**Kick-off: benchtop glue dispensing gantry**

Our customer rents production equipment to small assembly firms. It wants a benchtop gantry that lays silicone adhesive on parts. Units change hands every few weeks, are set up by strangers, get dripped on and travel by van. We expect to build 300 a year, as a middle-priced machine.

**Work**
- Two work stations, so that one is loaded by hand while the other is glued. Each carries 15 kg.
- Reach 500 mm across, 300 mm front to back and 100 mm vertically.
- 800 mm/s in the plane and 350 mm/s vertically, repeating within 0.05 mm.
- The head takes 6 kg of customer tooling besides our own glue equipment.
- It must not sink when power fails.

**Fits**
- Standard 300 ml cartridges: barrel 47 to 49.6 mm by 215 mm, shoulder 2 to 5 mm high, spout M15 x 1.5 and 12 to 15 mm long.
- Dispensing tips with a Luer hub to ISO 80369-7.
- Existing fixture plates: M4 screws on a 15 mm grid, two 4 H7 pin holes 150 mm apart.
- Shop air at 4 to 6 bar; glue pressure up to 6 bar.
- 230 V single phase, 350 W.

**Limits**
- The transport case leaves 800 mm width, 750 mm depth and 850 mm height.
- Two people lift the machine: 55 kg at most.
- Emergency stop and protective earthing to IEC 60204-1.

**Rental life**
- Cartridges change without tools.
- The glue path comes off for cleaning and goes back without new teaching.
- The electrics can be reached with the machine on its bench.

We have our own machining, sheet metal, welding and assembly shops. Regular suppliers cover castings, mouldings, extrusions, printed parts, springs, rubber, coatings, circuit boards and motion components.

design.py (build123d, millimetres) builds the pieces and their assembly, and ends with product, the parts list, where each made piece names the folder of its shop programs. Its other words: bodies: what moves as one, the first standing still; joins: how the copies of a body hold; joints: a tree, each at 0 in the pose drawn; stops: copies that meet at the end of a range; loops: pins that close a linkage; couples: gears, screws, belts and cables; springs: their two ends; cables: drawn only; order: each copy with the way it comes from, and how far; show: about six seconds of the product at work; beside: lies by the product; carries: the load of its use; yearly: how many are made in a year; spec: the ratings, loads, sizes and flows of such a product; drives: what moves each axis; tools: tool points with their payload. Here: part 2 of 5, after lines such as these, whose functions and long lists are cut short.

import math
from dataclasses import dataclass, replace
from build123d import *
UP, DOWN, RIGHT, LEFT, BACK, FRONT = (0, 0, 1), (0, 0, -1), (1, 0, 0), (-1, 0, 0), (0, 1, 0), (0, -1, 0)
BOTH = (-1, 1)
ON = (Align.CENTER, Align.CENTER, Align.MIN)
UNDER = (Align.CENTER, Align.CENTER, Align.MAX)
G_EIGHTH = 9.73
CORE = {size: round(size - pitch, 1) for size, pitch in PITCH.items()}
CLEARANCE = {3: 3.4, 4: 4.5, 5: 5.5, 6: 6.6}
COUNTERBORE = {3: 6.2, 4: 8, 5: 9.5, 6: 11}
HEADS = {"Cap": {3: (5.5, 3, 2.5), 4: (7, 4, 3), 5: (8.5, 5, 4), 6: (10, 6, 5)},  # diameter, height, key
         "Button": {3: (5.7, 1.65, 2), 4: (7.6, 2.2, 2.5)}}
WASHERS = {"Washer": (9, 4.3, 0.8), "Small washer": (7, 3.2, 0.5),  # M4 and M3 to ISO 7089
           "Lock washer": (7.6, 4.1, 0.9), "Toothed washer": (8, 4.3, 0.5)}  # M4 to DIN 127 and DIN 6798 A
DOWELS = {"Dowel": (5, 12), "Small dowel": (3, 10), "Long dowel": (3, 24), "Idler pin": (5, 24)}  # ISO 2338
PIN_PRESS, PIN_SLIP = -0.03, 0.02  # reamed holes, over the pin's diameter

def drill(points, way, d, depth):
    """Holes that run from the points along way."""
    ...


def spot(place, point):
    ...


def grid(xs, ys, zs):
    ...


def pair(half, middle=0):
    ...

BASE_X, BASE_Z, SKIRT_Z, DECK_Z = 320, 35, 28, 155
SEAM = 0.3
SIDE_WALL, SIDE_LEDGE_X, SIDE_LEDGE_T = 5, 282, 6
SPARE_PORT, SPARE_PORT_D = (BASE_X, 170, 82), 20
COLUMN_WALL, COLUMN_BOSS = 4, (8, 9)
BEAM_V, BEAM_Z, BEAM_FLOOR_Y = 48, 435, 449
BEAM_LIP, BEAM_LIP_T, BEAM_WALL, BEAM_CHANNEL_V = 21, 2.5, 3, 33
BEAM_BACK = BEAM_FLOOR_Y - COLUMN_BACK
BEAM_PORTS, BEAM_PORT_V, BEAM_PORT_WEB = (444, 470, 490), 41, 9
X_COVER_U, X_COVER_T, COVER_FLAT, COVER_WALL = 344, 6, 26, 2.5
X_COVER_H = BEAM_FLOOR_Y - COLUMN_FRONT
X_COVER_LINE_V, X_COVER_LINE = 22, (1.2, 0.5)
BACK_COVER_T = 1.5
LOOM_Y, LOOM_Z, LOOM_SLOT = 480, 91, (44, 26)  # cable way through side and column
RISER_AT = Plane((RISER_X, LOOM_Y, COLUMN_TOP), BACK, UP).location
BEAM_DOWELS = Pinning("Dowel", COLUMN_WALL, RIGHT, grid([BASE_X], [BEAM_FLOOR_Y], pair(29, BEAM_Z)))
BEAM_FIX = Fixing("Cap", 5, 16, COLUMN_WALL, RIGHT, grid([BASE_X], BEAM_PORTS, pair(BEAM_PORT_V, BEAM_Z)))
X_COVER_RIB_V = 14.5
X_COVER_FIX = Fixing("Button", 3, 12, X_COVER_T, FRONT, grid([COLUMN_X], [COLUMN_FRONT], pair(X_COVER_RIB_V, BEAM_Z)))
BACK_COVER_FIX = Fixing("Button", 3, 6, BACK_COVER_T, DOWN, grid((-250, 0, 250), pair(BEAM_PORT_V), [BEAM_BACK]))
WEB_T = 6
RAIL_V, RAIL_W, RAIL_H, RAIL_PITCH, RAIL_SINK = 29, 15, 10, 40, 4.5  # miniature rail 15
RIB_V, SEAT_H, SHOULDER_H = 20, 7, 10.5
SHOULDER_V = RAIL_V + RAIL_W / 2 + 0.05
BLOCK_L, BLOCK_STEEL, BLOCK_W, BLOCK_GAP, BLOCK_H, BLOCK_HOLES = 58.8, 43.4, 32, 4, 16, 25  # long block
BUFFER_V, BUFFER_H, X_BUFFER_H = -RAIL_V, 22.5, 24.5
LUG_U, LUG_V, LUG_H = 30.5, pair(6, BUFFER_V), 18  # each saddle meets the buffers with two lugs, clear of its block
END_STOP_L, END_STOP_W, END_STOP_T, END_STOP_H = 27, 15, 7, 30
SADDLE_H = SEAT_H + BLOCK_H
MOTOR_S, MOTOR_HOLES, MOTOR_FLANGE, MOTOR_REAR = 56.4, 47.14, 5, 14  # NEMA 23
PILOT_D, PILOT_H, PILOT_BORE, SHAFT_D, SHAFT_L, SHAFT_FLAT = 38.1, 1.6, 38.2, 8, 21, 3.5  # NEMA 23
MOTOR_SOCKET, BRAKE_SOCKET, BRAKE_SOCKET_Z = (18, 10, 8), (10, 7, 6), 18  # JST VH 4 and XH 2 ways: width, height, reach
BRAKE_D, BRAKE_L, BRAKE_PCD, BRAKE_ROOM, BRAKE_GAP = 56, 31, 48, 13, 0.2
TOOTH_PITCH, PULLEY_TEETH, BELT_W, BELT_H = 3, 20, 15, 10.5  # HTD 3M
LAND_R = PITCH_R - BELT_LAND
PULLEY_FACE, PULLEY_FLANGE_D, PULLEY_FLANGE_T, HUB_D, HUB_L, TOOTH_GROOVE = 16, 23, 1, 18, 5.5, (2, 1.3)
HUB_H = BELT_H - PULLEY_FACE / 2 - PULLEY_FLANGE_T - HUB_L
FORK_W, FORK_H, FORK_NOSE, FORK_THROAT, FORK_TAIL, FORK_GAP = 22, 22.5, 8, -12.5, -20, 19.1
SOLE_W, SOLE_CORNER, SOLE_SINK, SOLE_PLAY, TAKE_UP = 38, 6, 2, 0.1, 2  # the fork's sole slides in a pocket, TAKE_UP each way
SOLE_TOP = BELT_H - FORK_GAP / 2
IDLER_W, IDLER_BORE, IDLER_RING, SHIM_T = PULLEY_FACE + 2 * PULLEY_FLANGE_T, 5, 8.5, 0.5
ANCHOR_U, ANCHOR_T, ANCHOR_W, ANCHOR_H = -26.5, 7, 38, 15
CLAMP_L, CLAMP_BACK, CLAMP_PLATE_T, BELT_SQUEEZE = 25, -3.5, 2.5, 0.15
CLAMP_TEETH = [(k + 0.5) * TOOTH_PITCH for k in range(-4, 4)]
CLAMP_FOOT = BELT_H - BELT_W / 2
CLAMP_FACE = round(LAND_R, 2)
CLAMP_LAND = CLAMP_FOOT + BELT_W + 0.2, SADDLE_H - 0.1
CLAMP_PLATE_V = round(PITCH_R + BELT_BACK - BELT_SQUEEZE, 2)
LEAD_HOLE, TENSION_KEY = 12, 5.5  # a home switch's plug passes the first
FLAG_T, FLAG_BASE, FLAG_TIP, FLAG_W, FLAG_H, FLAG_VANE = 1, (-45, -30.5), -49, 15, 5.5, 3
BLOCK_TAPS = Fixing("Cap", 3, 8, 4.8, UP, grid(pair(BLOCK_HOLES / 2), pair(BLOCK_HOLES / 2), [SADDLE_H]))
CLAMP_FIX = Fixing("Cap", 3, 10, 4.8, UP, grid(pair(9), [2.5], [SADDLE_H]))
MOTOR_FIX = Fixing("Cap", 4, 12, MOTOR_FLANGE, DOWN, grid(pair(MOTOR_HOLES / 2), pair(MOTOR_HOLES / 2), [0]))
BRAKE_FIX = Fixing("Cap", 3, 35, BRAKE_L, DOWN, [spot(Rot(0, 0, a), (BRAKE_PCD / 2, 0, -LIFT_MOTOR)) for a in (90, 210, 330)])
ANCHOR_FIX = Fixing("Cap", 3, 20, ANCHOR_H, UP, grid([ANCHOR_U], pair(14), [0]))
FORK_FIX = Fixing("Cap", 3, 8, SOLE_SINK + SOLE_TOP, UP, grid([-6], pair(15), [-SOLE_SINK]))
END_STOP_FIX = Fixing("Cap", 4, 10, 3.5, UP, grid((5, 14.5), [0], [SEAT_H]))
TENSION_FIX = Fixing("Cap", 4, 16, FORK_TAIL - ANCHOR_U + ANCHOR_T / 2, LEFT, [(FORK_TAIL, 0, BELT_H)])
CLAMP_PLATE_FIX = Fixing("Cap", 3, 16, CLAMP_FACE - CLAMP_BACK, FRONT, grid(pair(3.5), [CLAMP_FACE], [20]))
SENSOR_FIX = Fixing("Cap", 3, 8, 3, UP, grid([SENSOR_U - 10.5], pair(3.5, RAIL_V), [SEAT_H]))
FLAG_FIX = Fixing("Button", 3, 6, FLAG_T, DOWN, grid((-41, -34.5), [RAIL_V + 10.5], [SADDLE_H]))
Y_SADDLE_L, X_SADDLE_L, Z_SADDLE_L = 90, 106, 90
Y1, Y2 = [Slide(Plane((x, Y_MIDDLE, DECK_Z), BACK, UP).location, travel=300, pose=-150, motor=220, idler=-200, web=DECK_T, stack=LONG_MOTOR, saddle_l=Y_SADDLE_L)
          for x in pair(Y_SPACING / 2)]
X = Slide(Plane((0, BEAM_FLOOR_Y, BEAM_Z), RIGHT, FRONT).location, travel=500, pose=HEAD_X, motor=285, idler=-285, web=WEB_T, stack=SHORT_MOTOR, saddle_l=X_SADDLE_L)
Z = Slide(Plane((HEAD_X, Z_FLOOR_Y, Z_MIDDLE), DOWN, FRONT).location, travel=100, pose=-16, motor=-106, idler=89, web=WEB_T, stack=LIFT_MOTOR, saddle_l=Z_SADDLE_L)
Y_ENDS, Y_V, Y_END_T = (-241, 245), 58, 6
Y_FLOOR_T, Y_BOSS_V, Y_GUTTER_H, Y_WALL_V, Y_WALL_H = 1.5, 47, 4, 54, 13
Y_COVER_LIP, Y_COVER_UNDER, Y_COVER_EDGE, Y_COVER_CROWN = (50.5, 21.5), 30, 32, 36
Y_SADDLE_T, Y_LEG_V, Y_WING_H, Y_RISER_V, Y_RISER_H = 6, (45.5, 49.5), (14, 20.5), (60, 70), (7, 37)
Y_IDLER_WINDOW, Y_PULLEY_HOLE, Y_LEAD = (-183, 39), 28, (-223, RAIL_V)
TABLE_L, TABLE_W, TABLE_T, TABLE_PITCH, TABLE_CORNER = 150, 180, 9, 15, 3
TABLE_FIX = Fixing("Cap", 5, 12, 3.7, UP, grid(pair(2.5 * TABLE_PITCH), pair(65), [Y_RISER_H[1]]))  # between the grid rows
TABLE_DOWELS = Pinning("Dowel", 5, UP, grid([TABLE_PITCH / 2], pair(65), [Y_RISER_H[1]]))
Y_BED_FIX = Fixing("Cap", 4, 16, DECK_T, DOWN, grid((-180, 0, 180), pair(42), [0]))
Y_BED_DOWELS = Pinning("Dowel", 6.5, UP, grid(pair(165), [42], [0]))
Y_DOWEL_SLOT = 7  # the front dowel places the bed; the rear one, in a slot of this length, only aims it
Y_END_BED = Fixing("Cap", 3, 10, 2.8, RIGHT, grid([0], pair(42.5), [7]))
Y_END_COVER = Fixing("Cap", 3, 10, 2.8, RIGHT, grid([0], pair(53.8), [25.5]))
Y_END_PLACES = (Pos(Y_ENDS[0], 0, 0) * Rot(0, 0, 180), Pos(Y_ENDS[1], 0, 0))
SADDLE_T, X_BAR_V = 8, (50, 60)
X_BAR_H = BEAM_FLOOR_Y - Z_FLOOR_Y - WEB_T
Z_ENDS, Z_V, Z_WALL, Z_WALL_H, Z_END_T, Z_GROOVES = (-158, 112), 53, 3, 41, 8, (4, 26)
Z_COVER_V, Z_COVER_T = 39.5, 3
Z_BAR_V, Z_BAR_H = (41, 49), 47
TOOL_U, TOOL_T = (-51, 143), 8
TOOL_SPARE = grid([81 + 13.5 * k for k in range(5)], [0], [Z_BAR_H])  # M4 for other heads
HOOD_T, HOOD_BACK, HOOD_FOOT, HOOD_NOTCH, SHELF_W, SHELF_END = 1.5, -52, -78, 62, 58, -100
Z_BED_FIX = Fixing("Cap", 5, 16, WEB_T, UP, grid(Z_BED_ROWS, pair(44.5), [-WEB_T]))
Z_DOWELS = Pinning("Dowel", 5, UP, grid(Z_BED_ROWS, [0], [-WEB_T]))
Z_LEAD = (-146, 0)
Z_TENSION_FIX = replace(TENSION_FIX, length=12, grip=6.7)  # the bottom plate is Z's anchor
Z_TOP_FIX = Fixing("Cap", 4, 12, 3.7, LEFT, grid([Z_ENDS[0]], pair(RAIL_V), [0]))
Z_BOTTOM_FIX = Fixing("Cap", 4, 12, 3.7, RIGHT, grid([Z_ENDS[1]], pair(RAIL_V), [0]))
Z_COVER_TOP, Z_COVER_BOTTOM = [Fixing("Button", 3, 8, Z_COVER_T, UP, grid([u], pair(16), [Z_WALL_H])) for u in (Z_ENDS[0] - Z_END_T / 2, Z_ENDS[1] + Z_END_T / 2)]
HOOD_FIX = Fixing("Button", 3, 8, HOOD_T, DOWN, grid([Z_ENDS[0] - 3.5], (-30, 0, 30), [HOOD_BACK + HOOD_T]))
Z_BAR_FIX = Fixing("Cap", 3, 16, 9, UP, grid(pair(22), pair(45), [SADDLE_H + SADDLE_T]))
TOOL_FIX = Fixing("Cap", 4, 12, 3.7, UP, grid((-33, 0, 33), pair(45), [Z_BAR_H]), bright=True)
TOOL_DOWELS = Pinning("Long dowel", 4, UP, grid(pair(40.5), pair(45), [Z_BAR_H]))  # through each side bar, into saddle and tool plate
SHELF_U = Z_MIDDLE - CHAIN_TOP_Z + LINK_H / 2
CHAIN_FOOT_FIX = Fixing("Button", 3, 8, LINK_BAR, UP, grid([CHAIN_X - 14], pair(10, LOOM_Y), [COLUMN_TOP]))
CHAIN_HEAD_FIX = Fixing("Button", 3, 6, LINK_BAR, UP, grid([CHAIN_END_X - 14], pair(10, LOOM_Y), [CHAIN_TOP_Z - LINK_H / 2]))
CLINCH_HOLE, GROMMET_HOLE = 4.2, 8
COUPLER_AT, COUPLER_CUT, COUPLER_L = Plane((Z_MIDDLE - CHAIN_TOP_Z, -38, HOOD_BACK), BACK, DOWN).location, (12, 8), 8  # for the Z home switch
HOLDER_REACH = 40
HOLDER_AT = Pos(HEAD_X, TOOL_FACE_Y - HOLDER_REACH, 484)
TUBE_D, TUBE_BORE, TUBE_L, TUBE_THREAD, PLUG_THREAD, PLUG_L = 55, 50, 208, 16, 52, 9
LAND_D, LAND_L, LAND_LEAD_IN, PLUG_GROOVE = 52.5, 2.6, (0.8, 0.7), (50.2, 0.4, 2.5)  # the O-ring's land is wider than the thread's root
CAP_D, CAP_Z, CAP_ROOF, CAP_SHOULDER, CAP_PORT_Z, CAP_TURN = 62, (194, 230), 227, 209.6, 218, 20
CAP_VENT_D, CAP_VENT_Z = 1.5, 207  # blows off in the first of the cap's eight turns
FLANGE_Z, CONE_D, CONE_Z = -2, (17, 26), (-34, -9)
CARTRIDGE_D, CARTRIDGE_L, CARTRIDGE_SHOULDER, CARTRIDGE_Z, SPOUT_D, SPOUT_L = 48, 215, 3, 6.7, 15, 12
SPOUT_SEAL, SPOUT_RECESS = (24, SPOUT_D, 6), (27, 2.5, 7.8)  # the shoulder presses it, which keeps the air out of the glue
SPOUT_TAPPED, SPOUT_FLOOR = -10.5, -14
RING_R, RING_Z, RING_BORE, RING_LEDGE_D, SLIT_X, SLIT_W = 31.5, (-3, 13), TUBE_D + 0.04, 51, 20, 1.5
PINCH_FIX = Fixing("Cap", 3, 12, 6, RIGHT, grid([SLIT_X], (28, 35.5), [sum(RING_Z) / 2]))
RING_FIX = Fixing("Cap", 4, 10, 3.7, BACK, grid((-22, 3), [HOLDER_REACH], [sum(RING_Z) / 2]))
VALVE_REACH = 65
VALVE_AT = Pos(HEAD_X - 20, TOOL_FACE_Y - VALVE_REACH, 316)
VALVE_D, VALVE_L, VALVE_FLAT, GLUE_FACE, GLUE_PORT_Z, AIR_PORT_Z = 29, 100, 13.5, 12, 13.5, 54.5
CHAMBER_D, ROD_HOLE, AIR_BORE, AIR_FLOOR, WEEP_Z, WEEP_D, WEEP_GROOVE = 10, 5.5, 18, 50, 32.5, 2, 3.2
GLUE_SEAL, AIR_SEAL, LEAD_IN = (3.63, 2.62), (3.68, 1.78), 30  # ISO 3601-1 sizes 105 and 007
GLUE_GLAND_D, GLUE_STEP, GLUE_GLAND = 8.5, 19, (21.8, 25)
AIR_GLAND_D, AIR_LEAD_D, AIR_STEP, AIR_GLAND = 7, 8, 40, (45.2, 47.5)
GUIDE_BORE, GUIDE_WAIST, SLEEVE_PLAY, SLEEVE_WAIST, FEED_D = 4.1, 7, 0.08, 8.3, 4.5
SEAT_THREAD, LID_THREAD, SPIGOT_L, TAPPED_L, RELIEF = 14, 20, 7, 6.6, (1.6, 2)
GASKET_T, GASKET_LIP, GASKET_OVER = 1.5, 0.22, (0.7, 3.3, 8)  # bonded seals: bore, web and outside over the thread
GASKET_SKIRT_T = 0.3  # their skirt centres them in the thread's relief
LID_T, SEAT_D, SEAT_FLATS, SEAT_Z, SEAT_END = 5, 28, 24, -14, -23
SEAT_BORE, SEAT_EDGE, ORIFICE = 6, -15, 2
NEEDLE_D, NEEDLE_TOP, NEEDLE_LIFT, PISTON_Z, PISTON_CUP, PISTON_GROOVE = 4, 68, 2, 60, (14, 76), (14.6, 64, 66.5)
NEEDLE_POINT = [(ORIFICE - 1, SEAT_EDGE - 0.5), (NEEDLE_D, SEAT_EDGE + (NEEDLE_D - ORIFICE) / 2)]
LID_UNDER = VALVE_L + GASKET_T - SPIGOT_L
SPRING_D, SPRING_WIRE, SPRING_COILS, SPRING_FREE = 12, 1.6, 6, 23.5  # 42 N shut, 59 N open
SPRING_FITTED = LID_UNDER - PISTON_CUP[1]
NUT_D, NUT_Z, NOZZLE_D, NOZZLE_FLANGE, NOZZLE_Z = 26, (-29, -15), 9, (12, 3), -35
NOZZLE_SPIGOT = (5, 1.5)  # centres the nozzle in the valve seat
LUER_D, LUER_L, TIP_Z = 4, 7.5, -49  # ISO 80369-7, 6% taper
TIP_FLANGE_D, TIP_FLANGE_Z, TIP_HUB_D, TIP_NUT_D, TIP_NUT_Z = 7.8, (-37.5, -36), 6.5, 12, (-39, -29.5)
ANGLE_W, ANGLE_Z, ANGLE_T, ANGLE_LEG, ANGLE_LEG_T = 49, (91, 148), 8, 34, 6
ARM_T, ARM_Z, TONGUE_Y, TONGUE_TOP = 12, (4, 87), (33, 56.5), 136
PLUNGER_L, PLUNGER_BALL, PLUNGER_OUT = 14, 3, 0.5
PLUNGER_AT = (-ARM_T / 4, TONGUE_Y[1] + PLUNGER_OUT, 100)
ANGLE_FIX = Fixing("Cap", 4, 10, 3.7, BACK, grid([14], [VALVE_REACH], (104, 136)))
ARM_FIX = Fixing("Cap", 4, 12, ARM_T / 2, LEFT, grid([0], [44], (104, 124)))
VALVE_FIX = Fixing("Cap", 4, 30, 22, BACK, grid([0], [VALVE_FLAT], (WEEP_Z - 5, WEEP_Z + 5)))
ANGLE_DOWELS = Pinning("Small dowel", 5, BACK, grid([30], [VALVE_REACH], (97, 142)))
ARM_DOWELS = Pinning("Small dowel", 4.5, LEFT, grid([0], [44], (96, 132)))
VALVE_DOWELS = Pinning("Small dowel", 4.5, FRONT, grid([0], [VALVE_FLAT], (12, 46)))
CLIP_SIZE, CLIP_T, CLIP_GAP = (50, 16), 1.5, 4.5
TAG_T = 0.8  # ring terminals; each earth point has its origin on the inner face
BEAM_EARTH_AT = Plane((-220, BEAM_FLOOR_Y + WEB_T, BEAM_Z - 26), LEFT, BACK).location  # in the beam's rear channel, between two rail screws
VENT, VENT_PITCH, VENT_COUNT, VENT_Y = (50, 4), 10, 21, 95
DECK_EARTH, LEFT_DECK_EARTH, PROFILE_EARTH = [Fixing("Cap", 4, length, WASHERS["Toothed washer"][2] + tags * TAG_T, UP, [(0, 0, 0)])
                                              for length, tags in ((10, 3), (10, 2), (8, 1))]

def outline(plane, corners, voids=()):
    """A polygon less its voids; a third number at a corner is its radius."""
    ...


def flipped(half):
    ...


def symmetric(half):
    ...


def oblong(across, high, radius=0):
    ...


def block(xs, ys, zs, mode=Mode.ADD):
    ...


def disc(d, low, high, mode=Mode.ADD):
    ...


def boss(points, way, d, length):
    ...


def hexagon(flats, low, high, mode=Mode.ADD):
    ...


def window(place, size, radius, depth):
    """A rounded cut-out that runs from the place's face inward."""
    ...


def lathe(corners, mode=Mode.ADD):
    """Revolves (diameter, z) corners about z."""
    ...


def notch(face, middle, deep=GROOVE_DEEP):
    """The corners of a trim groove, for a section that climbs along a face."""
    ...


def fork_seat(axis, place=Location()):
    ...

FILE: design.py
RAIL_SEAT = [(SHOULDER_V, SHOULDER_H), (SHOULDER_V, SEAT_H), (RIB_V, SEAT_H)]


def guide_holes(axis, depth, stops=(), blind_switch=False):
    """The tapped holes of a bed for its rails, end stops and home switch."""
    axis.rail_screws().tap(depth)
    for end in stops:
        END_STOP_FIX.at(end).tap(depth)
    SENSOR_FIX.at(axis.at_home()).tap(None if blind_switch else depth)


def drive_holes(axis):
    """The seats of a bed for its motor and idler fork."""
    drill([(axis.motor, 0, 0)], DOWN, PILOT_BORE, WEB_T)
    MOTOR_FIX.at(axis.at_motor()).tap(WEB_T + SEAT_H)
    fork_seat(axis)


def beam_section():
    lip = BEAM_V - BEAM_LIP_T
    half = [(BEAM_CHANNEL_V, -WEB_T, 1), (BEAM_CHANNEL_V, BEAM_BACK), (BEAM_V, BEAM_BACK, 1), (BEAM_V, BEAM_LIP, 1), (lip, BEAM_LIP), (lip, SHOULDER_H), *RAIL_SEAT, (RIB_V, 0)]
    webs = [h for y in BEAM_PORTS[:0:-1] for h in pair(BEAM_PORT_WEB / 2, BEAM_FLOOR_Y - y)]
    levels = [BEAM_BACK + BEAM_WALL + 1, *webs, -1]
    cells = [oblong((BEAM_CHANNEL_V + BEAM_WALL, BEAM_V - BEAM_WALL), span, 1.5) for span in zip(levels[::2], levels[1::2])]
    return outline(Plane.YZ.offset(-BASE_X), symmetric(half), cells + [flipped(cell) for cell in cells])


def make_beam():
    with BuildPart() as beam:
        extrude(beam_section(), 2 * BASE_X)
        guide_holes(X, WEB_T + SEAT_H, blind_switch=True)
        drive_holes(X)
        ANCHOR_FIX.at(X.at_idler()).tap(WEB_T)
        for dowels in (BEAM_DOWELS, BEAM_DOWELS.mirrored()):
            dowels.at(X.place.inverse()).press()
        for fixing in (BEAM_FIX, BEAM_FIX.mirrored(), CHAIN_FOOT_FIX, PROFILE_EARTH.at(BEAM_EARTH_AT)):
            fixing.at(X.place.inverse()).tap()
        BACK_COVER_FIX.tap(BEAM_WALL + 1)
        window(X.place.inverse() * RISER_AT, LOOM_SLOT, 6, BEAM_V - BEAM_CHANNEL_V)
    return beam.part


def x_cover_section():
    face, (a, b) = X_COVER_H + X_COVER_T, pair(3, X_COVER_RIB_V)
    under, (wide, deep) = face - COVER_WALL, X_COVER_LINE
    trim_line = [(X_COVER_LINE_V + wide / 2, face), (X_COVER_LINE_V, face - deep), (X_COVER_LINE_V - wide / 2, face)]
    return outline(Plane.YZ.offset(-X_COVER_U), symmetric([
        (a, under), (a, X_COVER_H), (b, X_COVER_H), (b, under), (COVER_FLAT, under), (BEAM_V - 3, X_COVER_H), (BEAM_V, X_COVER_H),
        (BEAM_V, X_COVER_H + COVER_WALL, 1.5), (COVER_FLAT, face, 40), *trim_line]))


def make_x_cover():
    with BuildPart() as cover:
        extrude(x_cover_section(), 2 * X_COVER_U)
        for fixing in (X_COVER_FIX, X_COVER_FIX.mirrored()):
            fixing.at(X.place.inverse()).clear()
    return cover.part


def make_beam_back_cover():
    with BuildPart() as cover:
        with BuildSketch(Plane.XY.offset(BEAM_BACK)):
            RectangleRounded(2 * BASE_X - 1, 2 * BEAM_V - 2, 2)
            with Locations((X.motor - 20, 0)), GridLocations(VENT_PITCH, 1, 7, 1):
                SlotOverall(*VENT, rotation=90, mode=Mode.SUBTRACT)
        extrude(amount=-BACK_COVER_T)
        BACK_COVER_FIX.clear()
    return cover.part


# ---- Saddles
def saddle_screws(thick):
    """The screws that hold a saddle on its two blocks and on the belt clamp, sunk 3.2 into it."""
    less = SADDLE_T - thick
    fixings = [*[BLOCK_TAPS.at(Pos(0, v, 0)) for v in pair(RAIL_V)], CLAMP_FIX]
    return [replace(f, length=f.length - less, grip=f.grip - less) for f in fixings]


def saddle_holes(thick):
    for fixing in saddle_screws(thick):
        fixing.clear(sink=Z_BAR_H)
    FLAG_FIX.tap(thick)


def saddle_lugs(length):
    for hand in BOTH:
        block((hand * LUG_U, hand * length / 2), LUG_V, (LUG_H, SADDLE_H))


def make_x_saddle():
    z_bed = X.saddle().inverse() * Z.place
    with BuildPart() as saddle:
        block(pair(X_SADDLE_L / 2), pair(X_BAR_V[1]), (SADDLE_H, X_BAR_H))
        fillet(saddle.edges().filter_by(Axis.Z), 1)
        block(pair(X_SADDLE_L / 2), pair(X_BAR_V[0]), (SADDLE_H + SADDLE_T, X_BAR_H), Mode.SUBTRACT)
        saddle_lugs(X_SADDLE_L)
        saddle_holes(SADDLE_T)
        Z_BED_FIX.at(z_bed).tap(X_BAR_H - SADDLE_H)
        Z_DOWELS.at(z_bed).press(X_BAR_H - SADDLE_H)
    return saddle.part


def make_z_saddle():
    with BuildPart() as saddle:
        block(pair(Z_SADDLE_L / 2), pair(Z_BAR_V[1]), (SADDLE_H, SADDLE_H + SADDLE_T))
        fillet(saddle.edges().filter_by(Axis.Z), 1)
        saddle_lugs(Z_SADDLE_L)
        saddle_holes(SADDLE_T)
        Z_BAR_FIX.tap(SADDLE_T)
        TOOL_DOWELS.at(Pos(0, 0, SADDLE_H - Z_BAR_H)).slip(SADDLE_T)
    return saddle.part


def make_z_side_bar():
    with BuildPart() as bar:
        block(pair(Z_SADDLE_L / 2), Z_BAR_V, (SADDLE_H + SADDLE_T, Z_BAR_H))
        fillet(bar.edges().filter_by(Axis.Z), 1)
        Z_BAR_FIX.clear(sink=Z_BAR_H)
        TOOL_FIX.tap(Z_BAR_H - SADDLE_H - SADDLE_T)
        TOOL_DOWELS.press()
    return bar.part


def y_saddle_section():
    (leg_in, leg_out), (wing_low, wing_top), (riser_in, riser_out), (foot, top) = Y_LEG_V, Y_WING_H, Y_RISER_V, Y_RISER_H
    return outline(Plane.YZ.offset(-Y_SADDLE_L / 2), symmetric([
        (leg_in, SADDLE_H), (leg_in, wing_low, 1), (riser_in, wing_low, 0.5), (riser_in, foot), (riser_out, foot, 1), (riser_out, top), (riser_in, top),
        (riser_in, wing_top, 1), (leg_out, wing_top, 0.5), (leg_out, SADDLE_H + Y_SADDLE_T, 1)]))


def make_y_saddle():
    with BuildPart() as saddle:
        extrude(y_saddle_section(), Y_SADDLE_L)
        saddle_lugs(Y_SADDLE_L)
        saddle_holes(Y_SADDLE_T)
        TABLE_FIX.tap()
        TABLE_DOWELS.press()
    return saddle.part


# ---- Y modules
def y_bed_section():
    return outline(Plane.YZ.offset(Y_ENDS[0]), symmetric([
        (Y_V, 0), *notch(Y_V, 7.5, 1.8), (Y_V, Y_WALL_H, 1), (Y_WALL_V, Y_WALL_H), (Y_WALL_V, Y_GUTTER_H), (Y_BOSS_V, Y_GUTTER_H),
        (Y_BOSS_V, SHOULDER_H), *RAIL_SEAT, (RIB_V, Y_FLOOR_T)]))


def idler_window():
    end, wide = Y_IDLER_WINDOW
    return outline(Plane.XY, oblong((Y_ENDS[0] - 10, end), pair(wide / 2), 6))


def dowel_slot():
    with BuildSketch() as slot:
        with Locations(Y_BED_DOWELS.points[1]):
            SlotOverall(Y_DOWEL_SLOT, DOWELS[Y_BED_DOWELS.name][0] + PIN_SLIP)
    return slot.sketch


def make_y_bed():
    with BuildPart() as bed:
        extrude(y_bed_section(), Y_ENDS[1] - Y_ENDS[0])
        extrude(idler_window(), Y_FLOOR_T, mode=Mode.SUBTRACT)
        drill([(Y1.motor, 0, 0)], UP, Y_PULLEY_HOLE, Y_FLOOR_T)
        drill([(*Y_LEAD, 0)], UP, LEAD_HOLE, SEAT_H)
        guide_holes(Y1, SEAT_H, Y1.ends())
        Y_BED_FIX.tap(SHOULDER_H)
        replace(Y_BED_DOWELS, points=Y_BED_DOWELS.points[:1]).slip(SHOULDER_H)
        extrude(dowel_slot(), SHOULDER_H, mode=Mode.SUBTRACT)
        for place in Y_END_PLACES:
            Y_END_BED.at(place).tap()
    return bed.part


def crowned(plane, half, foot, edge, crown):
    with BuildSketch(plane) as sketch:
        with BuildLine():
            Polyline((-half, edge), (-half, foot), (half, foot), (half, edge))
            ThreePointArc((half, edge), (0, crown), (-half, edge))
        make_face()
        fillet(sketch.vertices().group_by(Axis.Y)[-1], 1)
    return sketch.sketch


def y_cover_section():
    lip, foot = Y_COVER_LIP
    with BuildSketch(Plane.YZ.offset(Y_ENDS[0])) as section:
        add(crowned(Plane.XY, Y_V, foot, Y_COVER_EDGE, Y_COVER_CROWN))
        add(crowned(Plane.XY, lip, foot, Y_COVER_UNDER, Y_COVER_CROWN - COVER_WALL), mode=Mode.SUBTRACT)
    return section.sketch


def make_y_cover():
    with BuildPart() as cover:
        extrude(y_cover_section(), Y_ENDS[1] - Y_ENDS[0])
        for place in Y_END_PLACES:
            Y_END_COVER.at(place).tap()
    return cover.part


def make_y_end_plate():
    with BuildPart() as plate:
        extrude(crowned(Plane.YZ, Y_V, 0, Y_COVER_EDGE, Y_COVER_CROWN), Y_END_T)
        Y_END_BED.clear(sink=Y_END_T)
        Y_END_COVER.clear(sink=Y_END_T)
    return plate.part


def make_table():
    under = Y_RISER_H[1]
    holes = grid([TABLE_PITCH * k for k in range(-4, 5)], [TABLE_PITCH * k for k in range(-5, 6)], [under])
    with BuildPart() as table:
        with BuildSketch(Plane.XY.offset(under)):
            RectangleRounded(TABLE_L, TABLE_W, TABLE_CORNER)
        extrude(amount=TABLE_T)
        drill(holes, UP, 4, TABLE_T)
        TABLE_FIX.clear(sink=TABLE_T)
        TABLE_DOWELS.slip()
    return table.part


# ---- Z unit
def z_bed_section():
    wall, fence = Z_V - Z_WALL, SHOULDER_V + 3
    return outline(Plane.YZ.offset(Z_ENDS[0]), symmetric([
        (Z_V, -WEB_T, 0.5), *notch(Z_V, Z_GROOVES[0], 0.8), *notch(Z_V, Z_GROOVES[1], 0.8), (Z_V, Z_WALL_H, 1), (wall, Z_WALL_H),
        (wall, 0, 0.5), (fence, 0), (fence, SHOULDER_H), *RAIL_SEAT, (RIB_V, 0)]))


def make_z_bed():
    with BuildPart() as bed:
        extrude(z_bed_section(), Z_ENDS[1] - Z_ENDS[0])
        guide_holes(Z, WEB_T + SEAT_H, Z.ends()[:1])
        drive_holes(Z)
        Z_BED_FIX.clear()
        Z_DOWELS.slip(WEB_T)
        drill([(u, v, 0) for u, v, _ in CLAMP_FIX.at(Z.place.inverse() * X.saddle()).points], DOWN, COUNTERBORE[3], WEB_T)  # frees the X belt
        drill([(*Z_LEAD, 0)], DOWN, LEAD_HOLE, WEB_T)
        Z_TOP_FIX.tap()
        Z_BOTTOM_FIX.tap()
    return bed.part


def z_cover_section():
    return outline(Plane.YZ.offset(Z_ENDS[0] - Z_END_T), symmetric([(Z_COVER_V, Z_WALL_H), (Z_COVER_V, Z_WALL_H + 1.6, 0.8), (COVER_FLAT, Z_WALL_H + Z_COVER_T, 40)]))


def make_z_cover():
    with BuildPart() as cover:
        extrude(z_cover_section(), Z_ENDS[1] - Z_ENDS[0] + 2 * Z_END_T)
        Z_COVER_TOP.clear()
        Z_COVER_BOTTOM.clear()
    return cover.part


def make_z_top_plate():
    inside = Z_V - HOOD_T - SEAM
    with BuildPart() as plate:
        extrude(outline(Plane.YZ.offset(Z_ENDS[0]), symmetric([(inside, HOOD_BACK + HOOD_T, 3), (inside, -WEB_T + 2, 6), (Z_V, -WEB_T + 6, 2), (Z_V, Z_WALL_H, 1)])), -Z_END_T)
        Z_TOP_FIX.clear(sink=Z_END_T)
        Z_COVER_TOP.tap()
        HOOD_FIX.tap()
    return plate.part


def make_z_bottom_plate():
    with BuildPart() as plate:
        extrude(outline(Plane.YZ.offset(Z_ENDS[1]), oblong(pair(Z_V), (-WEB_T, Z_WALL_H), 1)), Z_END_T)
        Z_BOTTOM_FIX.clear(sink=Z_END_T)
        Z_COVER_BOTTOM.tap()
        Z_TENSION_FIX.at(Z.at_idler()).clear(sink=Z_END_T)
        drill([(Z_ENDS[1], BUFFER_V, BUFFER_H)], RIGHT, 4, Z_END_T)  # M4 for the buffer
    return plate.part


def make_z_hood():
    """Wraps the Z motor; the flap from its notch is the drag chain's shelf."""
    top, t = Z_ENDS[0] - Z_END_T, HOOD_T
    root = SHELF_U - t
    with BuildPart() as hood:
        extrude(outline(Plane.YZ.offset(top), symmetric([(Z_V, HOOD_BACK, 2 * t), (Z_V, -WEB_T - SEAM), (Z_V - t, -WEB_T - SEAM), (Z_V - t, HOOD_BACK + t, t)])), HOOD_FOOT - top)
        block((root - t, HOOD_FOOT), pair(HOOD_NOTCH / 2), (HOOD_BACK, HOOD_BACK + t), Mode.SUBTRACT)
        extrude(outline(Plane.XZ, [(root - t, HOOD_BACK), (SHELF_U, HOOD_BACK, t), (SHELF_U, SHELF_END), (SHELF_U + t, SHELF_END),
                                   (SHELF_U + t, HOOD_BACK + t, 2 * t), (root - t, HOOD_BACK + t)]), SHELF_W / 2, both=True)
        drill(CHAIN_HEAD_FIX.at(Z.place.inverse()).points, RIGHT, CLINCH_HOLE, t + 1)
        window(COUPLER_AT, COUPLER_CUT, 0.5, t)
        HOOD_FIX.clear()
    return hood.part


def make_tool_plate():
    own = Z.saddle().inverse()
    with BuildPart() as plate:
        extrude(outline(Plane.XY.offset(Z_BAR_H), oblong(TOOL_U, pair(Z_V), 2)), TOOL_T)
        for fixing in (TOOL_FIX, RING_FIX.at(own * HOLDER_AT), ANGLE_FIX.at(own * VALVE_AT)):
            fixing.clear(sink=TOOL_T)
        drill(TOOL_SPARE, UP, 4, TOOL_T)
        drill([spot(own * VALVE_AT, PLUNGER_AT)], DOWN, 5, PLUNGER_L + TOOL_T)  # M5 for the ball plunger
        TOOL_DOWELS.slip()
        ANGLE_DOWELS.at(own * VALVE_AT).slip(TOOL_T)
    return plate.part


# ---- Drive pieces that all axes share
def make_idler_fork():
    """The tension screw draws it along its pocket; then two screws clamp its sole to the bed."""
    with BuildPart() as fork:
        extrude(outline(Plane.XY.offset(-SOLE_SINK), oblong((FORK_TAIL, FORK_NOSE), pair(SOLE_W / 2), SOLE_CORNER)), SOLE_SINK + SOLE_TOP)
        block((FORK_TAIL, FORK_NOSE), pair(FORK_W / 2), (SOLE_TOP, FORK_H))
        block((FORK_THROAT, FORK_NOSE), pair(FORK_W / 2), pair(FORK_GAP / 2, BELT_H), Mode.SUBTRACT)
        with BuildSketch(Plane.XY.offset(-SOLE_SINK)):
            with Locations(*[p[:2] for p in FORK_FIX.points]):
                SlotCenterToCenter(2 * TAKE_UP, CLEARANCE[FORK_FIX.size])
        extrude(amount=FORK_FIX.grip, mode=Mode.SUBTRACT)
        disc(IDLER_BORE + PIN_PRESS, -SOLE_SINK, FORK_H, Mode.SUBTRACT)
        TENSION_FIX.tap(FORK_THROAT - FORK_TAIL)
    return fork.part

def make_tension_anchor():
    with BuildPart() as anchor:
        extrude(outline(Plane.YZ.offset(ANCHOR_U), oblong(pair(ANCHOR_W / 2), (0, ANCHOR_H), 1)), ANCHOR_T / 2, both=True)
        ANCHOR_FIX.clear()
        TENSION_FIX.clear()
    return anchor.part


def make_end_stop():
    t, toe = END_STOP_T, END_STOP_L - END_STOP_T
    with BuildPart() as stop:
        extrude(outline(Plane.XZ, [(-t, SEAT_H), (toe, SEAT_H), (toe, SEAT_H + t), (0, SEAT_H + t), (0, END_STOP_H), (-t, END_STOP_H)]), END_STOP_W / 2, both=True)
        END_STOP_FIX.clear(sink=t)
        drill([(0, 0, BUFFER_H)], LEFT, 4, t)  # M4 for the buffer
    return stop.part


def make_belt_clamp():
    wide, deep = TOOTH_GROOVE
    with BuildPart() as clamp:
        block(pair(CLAMP_L / 2), (CLAMP_BACK, CLAMP_FACE), (CLAMP_FOOT, SADDLE_H))
        with Locations(*grid(CLAMP_TEETH, [CLAMP_FACE], [CLAMP_FOOT])):
            Box(wide, 2 * deep, SADDLE_H, align=ON, mode=Mode.SUBTRACT)
        CLAMP_FIX.tap()
        CLAMP_PLATE_FIX.clear()
    return clamp.part


def make_clamp_plate():
    """Its land is screwed hard against the clamp; the step below keeps the belt's teeth in their grooves."""
    thick = CLAMP_PLATE_V + CLAMP_PLATE_T - CLAMP_FACE
    with BuildPart() as plate:
        extrude(outline(Plane.XZ.offset(-CLAMP_FACE), oblong(pair(CLAMP_L / 2), (CLAMP_FOOT, CLAMP_LAND[1]), 1.5)), -thick)
        block(pair(CLAMP_L / 2), (CLAMP_FACE, CLAMP_PLATE_V), (CLAMP_FOOT, CLAMP_LAND[0]), Mode.SUBTRACT)
        CLAMP_PLATE_FIX.tap(thick)
    return plate.part


def make_home_flag():
    t, blade = FLAG_T, RAIL_V - FLAG_T / 2
    with BuildPart() as flag:
        extrude(outline(Plane.YZ.offset(FLAG_BASE[0]), [(blade, SADDLE_H, 2 * t), (blade + FLAG_W, SADDLE_H), (blade + FLAG_W, SADDLE_H - t), (blade + t, SADDLE_H - t, t),
                                                        (blade + t, SADDLE_H - FLAG_H), (blade, SADDLE_H - FLAG_H)]), FLAG_BASE[1] - FLAG_BASE[0])
        block((FLAG_TIP, FLAG_BASE[0]), (blade, blade + t), (SADDLE_H - FLAG_H, SADDLE_H - FLAG_H + FLAG_VANE))
        FLAG_FIX.clear()
    return flag.part


# ---- Cartridge holder
def tube_mouth():
    wider, long = LAND_LEAD_IN
    return [(LAND_D + wider, 0), (LAND_D, long), (LAND_D, LAND_L)]


def make_holder_tube():
    with BuildPart() as tube:
        lathe([*tube_mouth(), (PLUG_THREAD, LAND_L), (PLUG_THREAD, PLUG_L + 4), (TUBE_BORE, PLUG_L + 4), (TUBE_BORE, TUBE_L), (TUBE_D - 1, TUBE_L), (TUBE_D, TUBE_L - 0.5), (TUBE_D, 0)])
    return tube.part


def make_holder_cap():
    """Knurled over CAP_KNURL."""
    low, top = CAP_Z
    with BuildPart() as cap:
        lathe([(TUBE_D, low), (CAP_D - 1, low), (CAP_D, low + 0.5), (CAP_D, top - 1), (CAP_D - 2, top), (0, top),
               (0, CAP_ROOF), (TUBE_BORE, CAP_ROOF, 0.5), (TUBE_BORE, CAP_SHOULDER), (TUBE_D, CAP_SHOULDER)])
        disc(TUBE_D + 0.4, CAP_SHOULDER - 3, CAP_SHOULDER, Mode.SUBTRACT)  # thread relief and O-ring seat
        drill([(0, CAP_D / 2, CAP_PORT_Z)], FRONT, 13, 1)
        drill([(0, CAP_D / 2, CAP_PORT_Z)], FRONT, 5, 10)  # M5 air port
        drill([(0, CAP_D / 2, CAP_VENT_Z)], FRONT, CAP_VENT_D, 10)
    return cap.part


def make_holder_cone():
    (small, large), (tip, waist), (groove, low, high), (recess, floor, rim) = CONE_D, CONE_Z, PLUG_GROOVE, SPOUT_RECESS
    flange, collar = TUBE_D - 0.1, LAND_D - 0.1
    with BuildPart() as cone:
        lathe([(0, tip), (small, tip), (large, waist), (large, FLANGE_Z, 0.5), (flange, FLANGE_Z), (flange, 0), (collar, 0), (collar, low), (groove, low), (groove, high),
               (PLUG_THREAD, high), (PLUG_THREAD, PLUG_L - 0.6), (PLUG_THREAD - 2, PLUG_L), (0, PLUG_L)])
        lathe([(0, PLUG_L), (CARTRIDGE_D, PLUG_L), (recess, rim), (recess, floor), (SPOUT_D, floor), (SPOUT_D, SPOUT_TAPPED), (CORE[SPOUT_D], SPOUT_TAPPED),
               (CORE[SPOUT_D], SPOUT_FLOOR), (CORE[G_EIGHTH], SPOUT_FLOOR), (CORE[G_EIGHTH], tip + 8), (G_EIGHTH, tip + 8), (G_EIGHTH, tip), (0, tip)], Mode.SUBTRACT)
    return cone.part


def ring_section():
    with BuildSketch(Plane.XY.offset(RING_Z[0])) as ring:
        Circle(RING_R)
        Rectangle(2 * RING_R, HOLDER_REACH, align=(Align.CENTER, Align.MIN))
    return ring.sketch


def make_holder_clamp():
    with BuildPart() as clamp:
        extrude(ring_section(), RING_Z[1] - RING_Z[0])
        disc(RING_LEDGE_D, *RING_Z, Mode.SUBTRACT)
        disc(RING_BORE, FLANGE_Z, RING_Z[1], Mode.SUBTRACT)
        chamfer(clamp.faces().sort_by(Axis.Z)[-1].inner_wires()[0].edges(), 0.5)
        block((SLIT_X, SLIT_X + SLIT_W), (0, HOLDER_REACH), RING_Z, Mode.SUBTRACT)
        PINCH_FIX.clear(sink=RING_R)
        PINCH_FIX.tap()
        RING_FIX.tap()
    return clamp.part


# ---- Needle valve
def make_valve_angle():
    back = VALVE_REACH
    with BuildPart() as angle:
        extrude(outline(Plane.XY.offset(ANGLE_Z[0]), [(0, back), (ANGLE_W, back), (ANGLE_W, back - ANGLE_T), (ANGLE_LEG_T, back - ANGLE_T),
                                                      (ANGLE_LEG_T, back - ANGLE_LEG), (0, back - ANGLE_LEG)]), ANGLE_Z[1] - ANGLE_Z[0])
        ANGLE_FIX.tap(ANGLE_T)
        ARM_FIX.tap(ANGLE_LEG_T)
        ANGLE_DOWELS.press()
        ARM_DOWELS.press(ANGLE_LEG_T)
    return angle.part


def make_valve_arm():
    (low, high), (near, far), back = ARM_Z, TONGUE_Y, VALVE_REACH - 1
    with BuildPart() as arm:
        extrude(outline(Plane.YZ, [(VALVE_FLAT, low, 1), (back, low, 2), (back, high, 1), (far, high, 5.5), (far, TONGUE_TOP, 2), (near, TONGUE_TOP, 2),
                                   (near, high + 8, 5.5), (VALVE_FLAT, high + 8, 1)]), ARM_T / 2, both=True)
        block((0, ARM_T), (0, back), (high, TONGUE_TOP), Mode.SUBTRACT)  # half lap
        ARM_FIX.clear()
        ARM_DOWELS.slip(ARM_T / 2)
        VALVE_DOWELS.press()
        VALVE_FIX.clear(sink=VALVE_REACH)
    return arm.part


def lead_in(wide, narrow, z):
    """The corners of the cone that leads from one bore, at height z, into a narrower one."""
    return [(wide, z), (narrow, z + (wide - narrow) / 2 / math.tan(math.radians(LEAD_IN)))]


def make_valve_body():
    top = VALVE_L
    with BuildPart() as body:
        disc(VALVE_D, 0, top)
        chamfer(body.edges().filter_by(GeomType.CIRCLE), 0.5)
        lathe([(0, 0), (SEAT_THREAD, 0), (SEAT_THREAD, TAPPED_L), (CORE[SEAT_THREAD], TAPPED_L), (CORE[SEAT_THREAD], TAPPED_L + 1.7), (CHAMBER_D, TAPPED_L + 1.7),
               *lead_in(CHAMBER_D, GLUE_GLAND_D, GLUE_STEP), (GLUE_GLAND_D, AIR_STEP), *lead_in(AIR_LEAD_D, AIR_GLAND_D, AIR_STEP),
               (AIR_GLAND_D, AIR_GLAND[1]), (ROD_HOLE, AIR_GLAND[1]), (ROD_HOLE, AIR_FLOOR),
               (AIR_BORE, AIR_FLOOR), (AIR_BORE, top - 11), (CORE[LID_THREAD], top - 9.5), (CORE[LID_THREAD], top - TAPPED_L), (LID_THREAD, top - TAPPED_L),
               (LID_THREAD, top), (0, top)], Mode.SUBTRACT)
        block(pair(VALVE_D / 2), (VALVE_FLAT, VALVE_D), (0, top), Mode.SUBTRACT)
        VALVE_FIX.tap(VALVE_FLAT)  # into the vented room between the rod seals
        VALVE_DOWELS.slip()
        drill([(0, VALVE_FLAT, WEEP_Z)], FRONT, 3, VALVE_FLAT)  # for the set screw that keeps the guide
        glue, air = [(0, -GLUE_FACE, GLUE_PORT_Z)], [(0, -VALVE_FLAT, AIR_PORT_Z)]
        drill(glue, FRONT, 16, 5)
        drill(glue, BACK, G_EIGHTH, 6)
        drill(glue, BACK, CORE[G_EIGHTH], GLUE_FACE)
        drill(air, FRONT, 10.5, 5)
        drill(air, BACK, 5, VALVE_FLAT)
        drill([(0, 0, WEEP_Z)], FRONT, WEEP_D, VALVE_D)  # shows a leaking rod seal
    return body.part


def spigot(size, root, end):
    """The corners of a threaded spigot from its shoulder: relief, thread, chamfer."""
    way, (under, wide) = math.copysign(1, end - root), RELIEF
    return [(size - under, root), (size - under, root + wide * way), (size, root + wide * way), (size, end - 0.7 * way), (size - 1.4, end)]


def make_valve_lid():
    low = VALVE_L + GASKET_T
    top = low + LID_T
    with BuildPart() as lid:
        lathe([(0, top), (VALVE_D - 1.6, top), (VALVE_D, top - 0.8), (VALVE_D, low), *spigot(LID_THREAD, low, LID_UNDER), (0, LID_UNDER)])
        disc(5, LID_UNDER, top, Mode.SUBTRACT)  # M5 air port
        drill(grid([0], pair(10), [top]), DOWN, 3.1, 2.5)  # for a pin spanner
    return lid.part


def waist(d, root, middle, width):
    """The corners of the groove round a sleeve that lets its cross hole stand at any angle."""
    low, high = pair(width / 2, middle)
    return [(d, low), (root, low), (root, high), (d, high)]


def gland_nose(d, bore, step, top):
    """The corners of a sleeve's upper end, which steps down into the next bore and backs a rod seal."""
    nose, shoulder = bore - SLEEVE_PLAY, step - 0.5
    return [(d, shoulder - 0.3), (d - 0.6, shoulder), (nose, shoulder), (nose, top - 0.2), (nose - 0.4, top)]


def make_needle_guide():
    d, low, high = GLUE_GLAND_D - SLEEVE_PLAY, GLUE_GLAND[1], AIR_GLAND[0]
    with BuildPart() as guide:
        lathe([(GUIDE_BORE, low), (d - 0.4, low), (d, low + 0.2), *waist(d, GUIDE_WAIST, WEEP_Z, WEEP_GROOVE), *gland_nose(d, AIR_GLAND_D, AIR_STEP, high), (GUIDE_BORE, high)])
        drill([(0, d, WEEP_Z)], FRONT, WEEP_D, 2 * d)
    return guide.part


def make_valve_seat():
    """Its sleeve takes in the glue and keeps the lower rod seal in the body."""
    d, root, top = CHAMBER_D - PIN_SLIP, SPIGOT_L - GASKET_T, GLUE_GLAND[0]  # a close fit, which centres the seat
    sleeve = [(d, root), *waist(d, SLEEVE_WAIST, GLUE_PORT_Z, FEED_D + 2.5), *gland_nose(d, GLUE_GLAND_D, GLUE_STEP, top)]
    with BuildPart() as seat:
        lathe([(0, SEAT_END), *spigot(SEAT_THREAD, SEAT_Z, SEAT_END)[::-1], (SEAT_D - 1, SEAT_Z), (SEAT_D, SEAT_Z + 0.5), (SEAT_D, -GASKET_T - 0.5),
               (SEAT_D - 1, -GASKET_T), *spigot(SEAT_THREAD, -GASKET_T, root), *sleeve, (0, top)])
        drill([(0, CHAMBER_D / 2, GLUE_PORT_Z)], FRONT, FEED_D, CHAMBER_D)
        disc(SEAT_BORE, SEAT_EDGE, top, Mode.SUBTRACT)
        disc(ORIFICE, SEAT_END, SEAT_EDGE, Mode.SUBTRACT)
        disc(NOZZLE_SPIGOT[0] + PIN_SLIP, SEAT_END, SEAT_END + NOZZLE_SPIGOT[1] + 0.2, Mode.SUBTRACT)
        for hand in BOTH:
            block(pair(SEAT_D / 2), (hand * SEAT_FLATS / 2, hand * SEAT_D), (SEAT_Z, 0), Mode.SUBTRACT)
    return seat.part


def make_valve_needle():
    with BuildPart() as needle:
        lathe([(0, NEEDLE_POINT[0][1]), *NEEDLE_POINT, (NEEDLE_D, NEEDLE_TOP - 0.5), (NEEDLE_D - 1, NEEDLE_TOP), (0, NEEDLE_TOP)])
    return needle.part


def make_valve_piston():
    d, top, (groove, low, high) = AIR_BORE - 0.08, LID_UNDER - NEEDLE_LIFT, PISTON_GROOVE
    with BuildPart() as piston:
        lathe([(0, PISTON_Z), (d - 1, PISTON_Z), (d, PISTON_Z + 0.5), (d, low), (groove, low), (groove, high), (d, high), (d, top - 0.3), (d - 0.6, top), (0, top)])
        disc(*PISTON_CUP, top, Mode.SUBTRACT)
        disc(NEEDLE_D, PISTON_Z, NEEDLE_TOP + 1, Mode.SUBTRACT)
        disc(CORE[NEEDLE_D], PISTON_Z, NEEDLE_TOP + 2.2, Mode.SUBTRACT)
    return piston.part


def make_valve_spring():
    return make_ring(SPRING_D, SPRING_D - 2 * SPRING_WIRE, SPRING_FITTED)


def make_nozzle():
    (flange, thick), (spigot_d, high) = NOZZLE_FLANGE, NOZZLE_SPIGOT
    with BuildPart() as nozzle:
        lathe([(ORIFICE, SEAT_END + high), (spigot_d - 0.4, SEAT_END + high), (spigot_d, SEAT_END + high - 0.2), (spigot_d, SEAT_END), (flange, SEAT_END), (flange, SEAT_END - thick), (NOZZLE_D, SEAT_END - thick), (NOZZLE_D, NOZZLE_Z + 0.5), (NOZZLE_D - 1, NOZZLE_Z),
               (LUER_D + 0.06 * LUER_L, NOZZLE_Z, 0.4), (LUER_D, NOZZLE_Z - LUER_L), (ORIFICE, NOZZLE_Z - LUER_L)])
    return nozzle.part


def make_nozzle_nut():
    (low, top), floor = NUT_Z, SEAT_END - NOZZLE_FLANGE[1]
    with BuildPart() as nut:
        lathe([(NOZZLE_D + 0.5, low), (NUT_D - 3, low), (NUT_D, low + 1.5), (NUT_D, top - 0.5), (NUT_D - 1, top), (SEAT_THREAD, top), (SEAT_THREAD, floor + 1.7),
               (CORE[SEAT_THREAD], floor + 1.7), (CORE[SEAT_THREAD], floor), (NOZZLE_D + 0.5, floor)])
    return nut.part


def make_tip_nut():
    """Draws the tip onto its taper, so that the glue's pressure can't push it off."""
    (low, top), (floor, tapped), hole = TIP_NUT_Z, TIP_FLANGE_Z, TIP_HUB_D + 0.3
    with BuildPart() as nut:
        lathe([(hole, low), (TIP_NUT_D - 2, low), (TIP_NUT_D, low + 1), (TIP_NUT_D, top - 0.3), (TIP_NUT_D - 0.6, top), (NOZZLE_D, top), (NOZZLE_D, tapped),
               (CORE[NOZZLE_D], tapped), (CORE[NOZZLE_D], floor), (hole, floor)])
    return nut.part


# ---- Standard parts
def make_screw(head, size, length):
    d, high, key = HEADS[head][size]
    shank = [(0, -length), (0.8 * size, -length), (size, 0.1 * size - length)]
    with BuildPart() as screw:
        if head == "Cap":
            lathe([*shank, (size, 0), (d, 0), (d, 0.9 * high), (0.9 * d, high), (0, high)])
        else:
            lathe([*shank, (size, 0), (d, 0), (d, 0.2 * high), (0.8 * d, 0.75 * high, 0.3 * d), (0.45 * d, high), (0, high)])
        hexagon(key, 0.45 * high, high, Mode.SUBTRACT)
    return screw.part


def make_set_screw(length):
    with BuildPart() as screw:
        lathe([(0, -length), (2.3, -length), (3, 0.4 - length), (3, 0), (0, 0)])
        hexagon(1.5, -1.6, 0, Mode.SUBTRACT)
    return screw.part


def make_ball_plunger():
    """Its ball stands out as far as the valve arm lets it."""
    with BuildPart() as plunger:
        lathe([(0, -PLUNGER_L), (4.2, -PLUNGER_L), (5, 0.4 - PLUNGER_L), (5, -0.4), (4.2, 0), (0, 0)])
        with Locations((0, 0, PLUNGER_OUT - PLUNGER_BALL / 2)):
            Sphere(PLUNGER_BALL / 2)
        hexagon(2.5, -PLUNGER_L, 2.5 - PLUNGER_L, Mode.SUBTRACT)
    return plunger.part


def make_nut(size, flats, high):
    with BuildPart() as nut:
        hexagon(flats, 0, high)
        disc(size, 0, high, Mode.SUBTRACT)
    return nut.part


def make_ring(outer, bore, high):
    with BuildPart() as ring:
        lathe(oblong((bore, outer), (0, high)))
    return ring.part


def make_toothed_washer():
    outer, bore, high = WASHERS["Toothed washer"]
    with BuildPart() as washer:
        lathe(oblong((bore, outer), (0, high)))
        with PolarLocations(outer / 2, 11):
            Box(2, 0.4, high, align=ON, mode=Mode.SUBTRACT)
    return washer.part


def make_pin(d, length):
    with BuildPart() as pin:
        disc(d, 0, length)
        chamfer(pin.edges().filter_by(GeomType.CIRCLE), d / 10)
    return pin.part


def make_o_ring(bore, cord):
    with BuildPart() as ring:
        Torus((bore + cord) / 2, cord / 2)
    return ring.part


def make_seal_ring(size):
    _, web, outside = [size + over for over in GASKET_OVER]
    return make_ring(outside, web, GASKET_T)


def make_seal_lip(size):
    bore, web, _ = [size + over for over in GASKET_OVER]
    skirt = (GASKET_T - GASKET_SKIRT_T) / 2
    lower = [(size - RELIEF[0], skirt), (bore, skirt), ((3 * bore + web) / 4, -GASKET_LIP), ((bore + web) / 2, -GASKET_LIP), (web, 0)]
    with BuildPart() as lip:
        lathe([*lower, *[(d, GASKET_T - z) for d, z in reversed(lower)]])
    return lip.part


def make_clinch_nut():
    with BuildPart() as nut:
        lathe([(3, -0.9), (CLINCH_HOLE, -0.9), (CLINCH_HOLE, 0), (6.3, 0), (6.3, 1.5), (3, 1.5)])
    return nut.part


def make_standoff(flats, high, stud):
    with BuildPart() as post:
        hexagon(flats, 0, high)
        disc(3, -stud, 0)
        disc(3, high / 4, high, Mode.SUBTRACT)
    return post.part


def make_grommet(panel):
    with BuildPart() as grommet:
        lathe([(5, -1.5), (11, -1.5, 1), (11, 0), (GROMMET_HOLE, 0), (GROMMET_HOLE, panel), (11, panel), (11, panel + 1.5, 1), (5, panel + 1.5)])
    return grommet.part


def make_cable_bush(length):
    """Slit along one side, so that it goes round a lead that has its plug on."""
    head = LEAD_HOLE + 2.5
    with BuildPart() as bush:
        lathe([(8, 0.8), (head, 0.8, 0.5), (head, 0), (LEAD_HOLE + 0.3, 0), (LEAD_HOLE + 0.3, 1 - length), (LEAD_HOLE - 0.5, -length), (8, -length)])
        block((0, head), pair(0.1), (-length, 1), Mode.SUBTRACT)
    return bush.part


def make_cable_clip():
    half, t, top = CLIP_SIZE[0] / 2, CLIP_T, CLIP_T + CLIP_GAP
    with BuildPart() as clip:
        extrude(outline(Plane.XZ, [(-half, 0), (half, 0), (half, t), (t - half, t), (t - half, top), (half - 2 * t, top), (half - t, 2 * t), (half, top),
                                   (half, top + t, 1), (-half, top + t, t)]), CLIP_SIZE[1] / 2, both=True)
    return clip.part


def make_loom_bush():
    with BuildPart() as bush:
        for grow, low, high, mode in ((0.15, -SIDE_WALL - COLUMN_WALL, 0, Mode.ADD), (2.5, 0, 1.5, Mode.ADD), (-1.5, -10, 2, Mode.SUBTRACT)):
            extrude(outline(Plane.XY.offset(low), oblong(*[pair(size / 2 + grow) for size in LOOM_SLOT], 6 + grow)), high - low, mode=mode)
    return bush.part


def make_hole_plug():
    d, t = SPARE_PORT_D, SIDE_WALL
    with BuildPart() as plug:
        lathe([(0, 1.2), (d + 4, 1.2, 0.8), (d + 4, 0), (d - 0.1, 0), (d - 0.1, -t), (d + 0.8, -t - 0.3), (d - 1, -t - 4), (d - 2.4, -t - 4), (d - 2.4, 0), (0, 0)])
        with PolarLocations(d / 2, 6):
            Box(6, 2, t + 4, align=UNDER, mode=Mode.SUBTRACT)
    return plug.part


def make_ring_terminal():
    with BuildPart() as terminal:
        disc(8, 0, TAG_T)
        block((0, 10), pair(2), (0, TAG_T))
        boss([(8, 0, 2.3)], RIGHT, 4.4, 10)
        disc(4.3, 0, TAG_T, Mode.SUBTRACT)
    return terminal.part


# ---- Bought drive parts
def rail_section(play):
    w, waist, top = RAIL_W / 2 + play, 6.3 + play, SEAT_H + RAIL_H + play
    return outline(Plane.YZ, symmetric([(w, SEAT_H), (w, SEAT_H + 4.5), (waist, SEAT_H + 5.8), (waist, SEAT_H + 6.8), (w, SEAT_H + 8), (w, top - 0.5), (w - 0.5, top)]))


def make_rail(axis):
    with BuildPart() as rail:
        extrude(rail_section(0), axis.rail_length() / 2, both=True)
        axis.rail_screws([0]).clear(sink=RAIL_SINK)
    return rail.part


def make_ball_block():
    with BuildPart() as carriage:
        block(pair(BLOCK_STEEL / 2), pair(BLOCK_W / 2), (SEAT_H + BLOCK_GAP, SADDLE_H))
        block(pair(BLOCK_L / 2), pair(BLOCK_W / 2 - 0.5), (SEAT_H + BLOCK_GAP, SADDLE_H - 0.6))  # end caps and wipers
        extrude(rail_section(0.05), BLOCK_L, both=True, mode=Mode.SUBTRACT)
        BLOCK_TAPS.tap(4)
    return carriage.part


def keyed_socket(place, wide, high, reach):
    """A shroud that stands on the place's face, with a rib inside that lets the plug in one way only."""
    extrude(outline(Plane(place).offset(-1), oblong(pair(wide / 2), pair(high / 2))), reach + 1)
    side, top = wide / 2 - 1, high / 2 - 1
    extrude(outline(Plane(place).offset(1), symmetric([(side, -top), (side, top), (1, top), (1, top - 0.8)])), reach, mode=Mode.SUBTRACT)


def motor_socket(axis):
    return Plane((0, -MOTOR_S / 2, MOTOR_REAR / 2 - axis.stack), RIGHT, FRONT).location


def brake_socket():
    return Plane((0, -BRAKE_D / 2, -Z.stack - BRAKE_SOCKET_Z), RIGHT, FRONT).location


def make_motor(axis):
    half, length = MOTOR_S / 2, axis.stack
    with BuildPart() as motor:
        for side, low, high in ((half, -MOTOR_FLANGE, 0), (half - 0.3, MOTOR_REAR - length, -MOTOR_FLANGE), (half, -length, MOTOR_REAR - length)):
            extrude(outline(Plane.XY.offset(low), oblong(pair(side), pair(side), 4)), high - low)
        with BuildSketch(Plane.XY.offset(-MOTOR_FLANGE)):  # room for the screw heads
            with GridLocations(MOTOR_HOLES + 10, MOTOR_HOLES + 10, 2, 2):
                RectangleRounded(19.6, 19.6, 4.8)
        extrude(amount=-length, mode=Mode.SUBTRACT)
        drill(MOTOR_FIX.points, DOWN, 5.1, MOTOR_FLANGE)
        keyed_socket(motor_socket(axis), *MOTOR_SOCKET)
        disc(PILOT_D, 0, PILOT_H)
        disc(SHAFT_D + 0.1, -length, PILOT_H, Mode.SUBTRACT)
        if axis is Z:
            BRAKE_FIX.tap(6)
    return motor.part


def make_motor_shaft(length, tail=0):
    with BuildPart() as shaft:
        disc(SHAFT_D, -length - tail, SHAFT_L)
        chamfer(shaft.edges().filter_by(GeomType.CIRCLE), 0.4)
        block((SHAFT_FLAT, SHAFT_D), pair(SHAFT_D), (PILOT_H + 0.5, SHAFT_L), Mode.SUBTRACT)
        if tail:
            block((SHAFT_FLAT, SHAFT_D), pair(SHAFT_D), (-length - tail, -length - 2), Mode.SUBTRACT)
    return shaft.part


def make_brake():
    back = -Z.stack
    with BuildPart() as brake:
        lathe([(42, back), (BRAKE_D, back), (BRAKE_D, back - BRAKE_L, 1), (0, back - BRAKE_L), (0, back - BRAKE_L + 2), (15, back - BRAKE_L + 2),
               (15, back - BRAKE_ROOM), (42, back - BRAKE_ROOM)])
        drill([(0, 0, back - 5)], RIGHT, 4, BRAKE_D)  # key to the hub's own clamp screw
        keyed_socket(brake_socket(), *BRAKE_SOCKET)
        BRAKE_FIX.clear()
    return brake.part


def make_brake_disc():
    back = -Z.stack
    face = back - BRAKE_ROOM + BRAKE_GAP  # released, with its air gap
    with BuildPart() as rotor:
        disc(40, face, face + 4)
        disc(HUB_D, face, back - 2)
        with BuildSketch(Plane.XY.offset(back)):
            Circle(SHAFT_D / 2)
            with Locations((SHAFT_FLAT + SHAFT_D / 2, 0)):
                Rectangle(SHAFT_D, SHAFT_D, mode=Mode.SUBTRACT)
        extrude(amount=-BRAKE_L, mode=Mode.SUBTRACT)
    return rotor.part


def toothed_rim():
    """The teeth and both flanges of a pulley or idler."""
    (low, high), (wide, deep) = pair(PULLEY_FACE / 2, BELT_H), TOOTH_GROOVE
    with BuildSketch(Plane.XY.offset(low)) as teeth:
        Circle(LAND_R)
        with PolarLocations(LAND_R, PULLEY_TEETH):
            SlotOverall(2 * deep, wide, mode=Mode.SUBTRACT)
    extrude(teeth.sketch, PULLEY_FACE)
    disc(PULLEY_FLANGE_D, low - PULLEY_FLANGE_T, low)
    disc(PULLEY_FLANGE_D, high, high + PULLEY_FLANGE_T)


def make_pulley():
    with BuildPart() as pulley:
        toothed_rim()
        disc(HUB_D, HUB_H, HUB_H + HUB_L)
        disc(SHAFT_D, HUB_H, BELT_H + IDLER_W / 2, Mode.SUBTRACT)
        for way in (RIGHT, BACK):
            drill([(0, 0, HUB_H + HUB_L / 2)], way, 3, HUB_D)
    return pulley.part


def make_idler_pulley():
    with BuildPart() as idler:
        toothed_rim()
        disc(IDLER_RING + 0.1, *pair(IDLER_W / 2, BELT_H), Mode.SUBTRACT)
    return idler.part
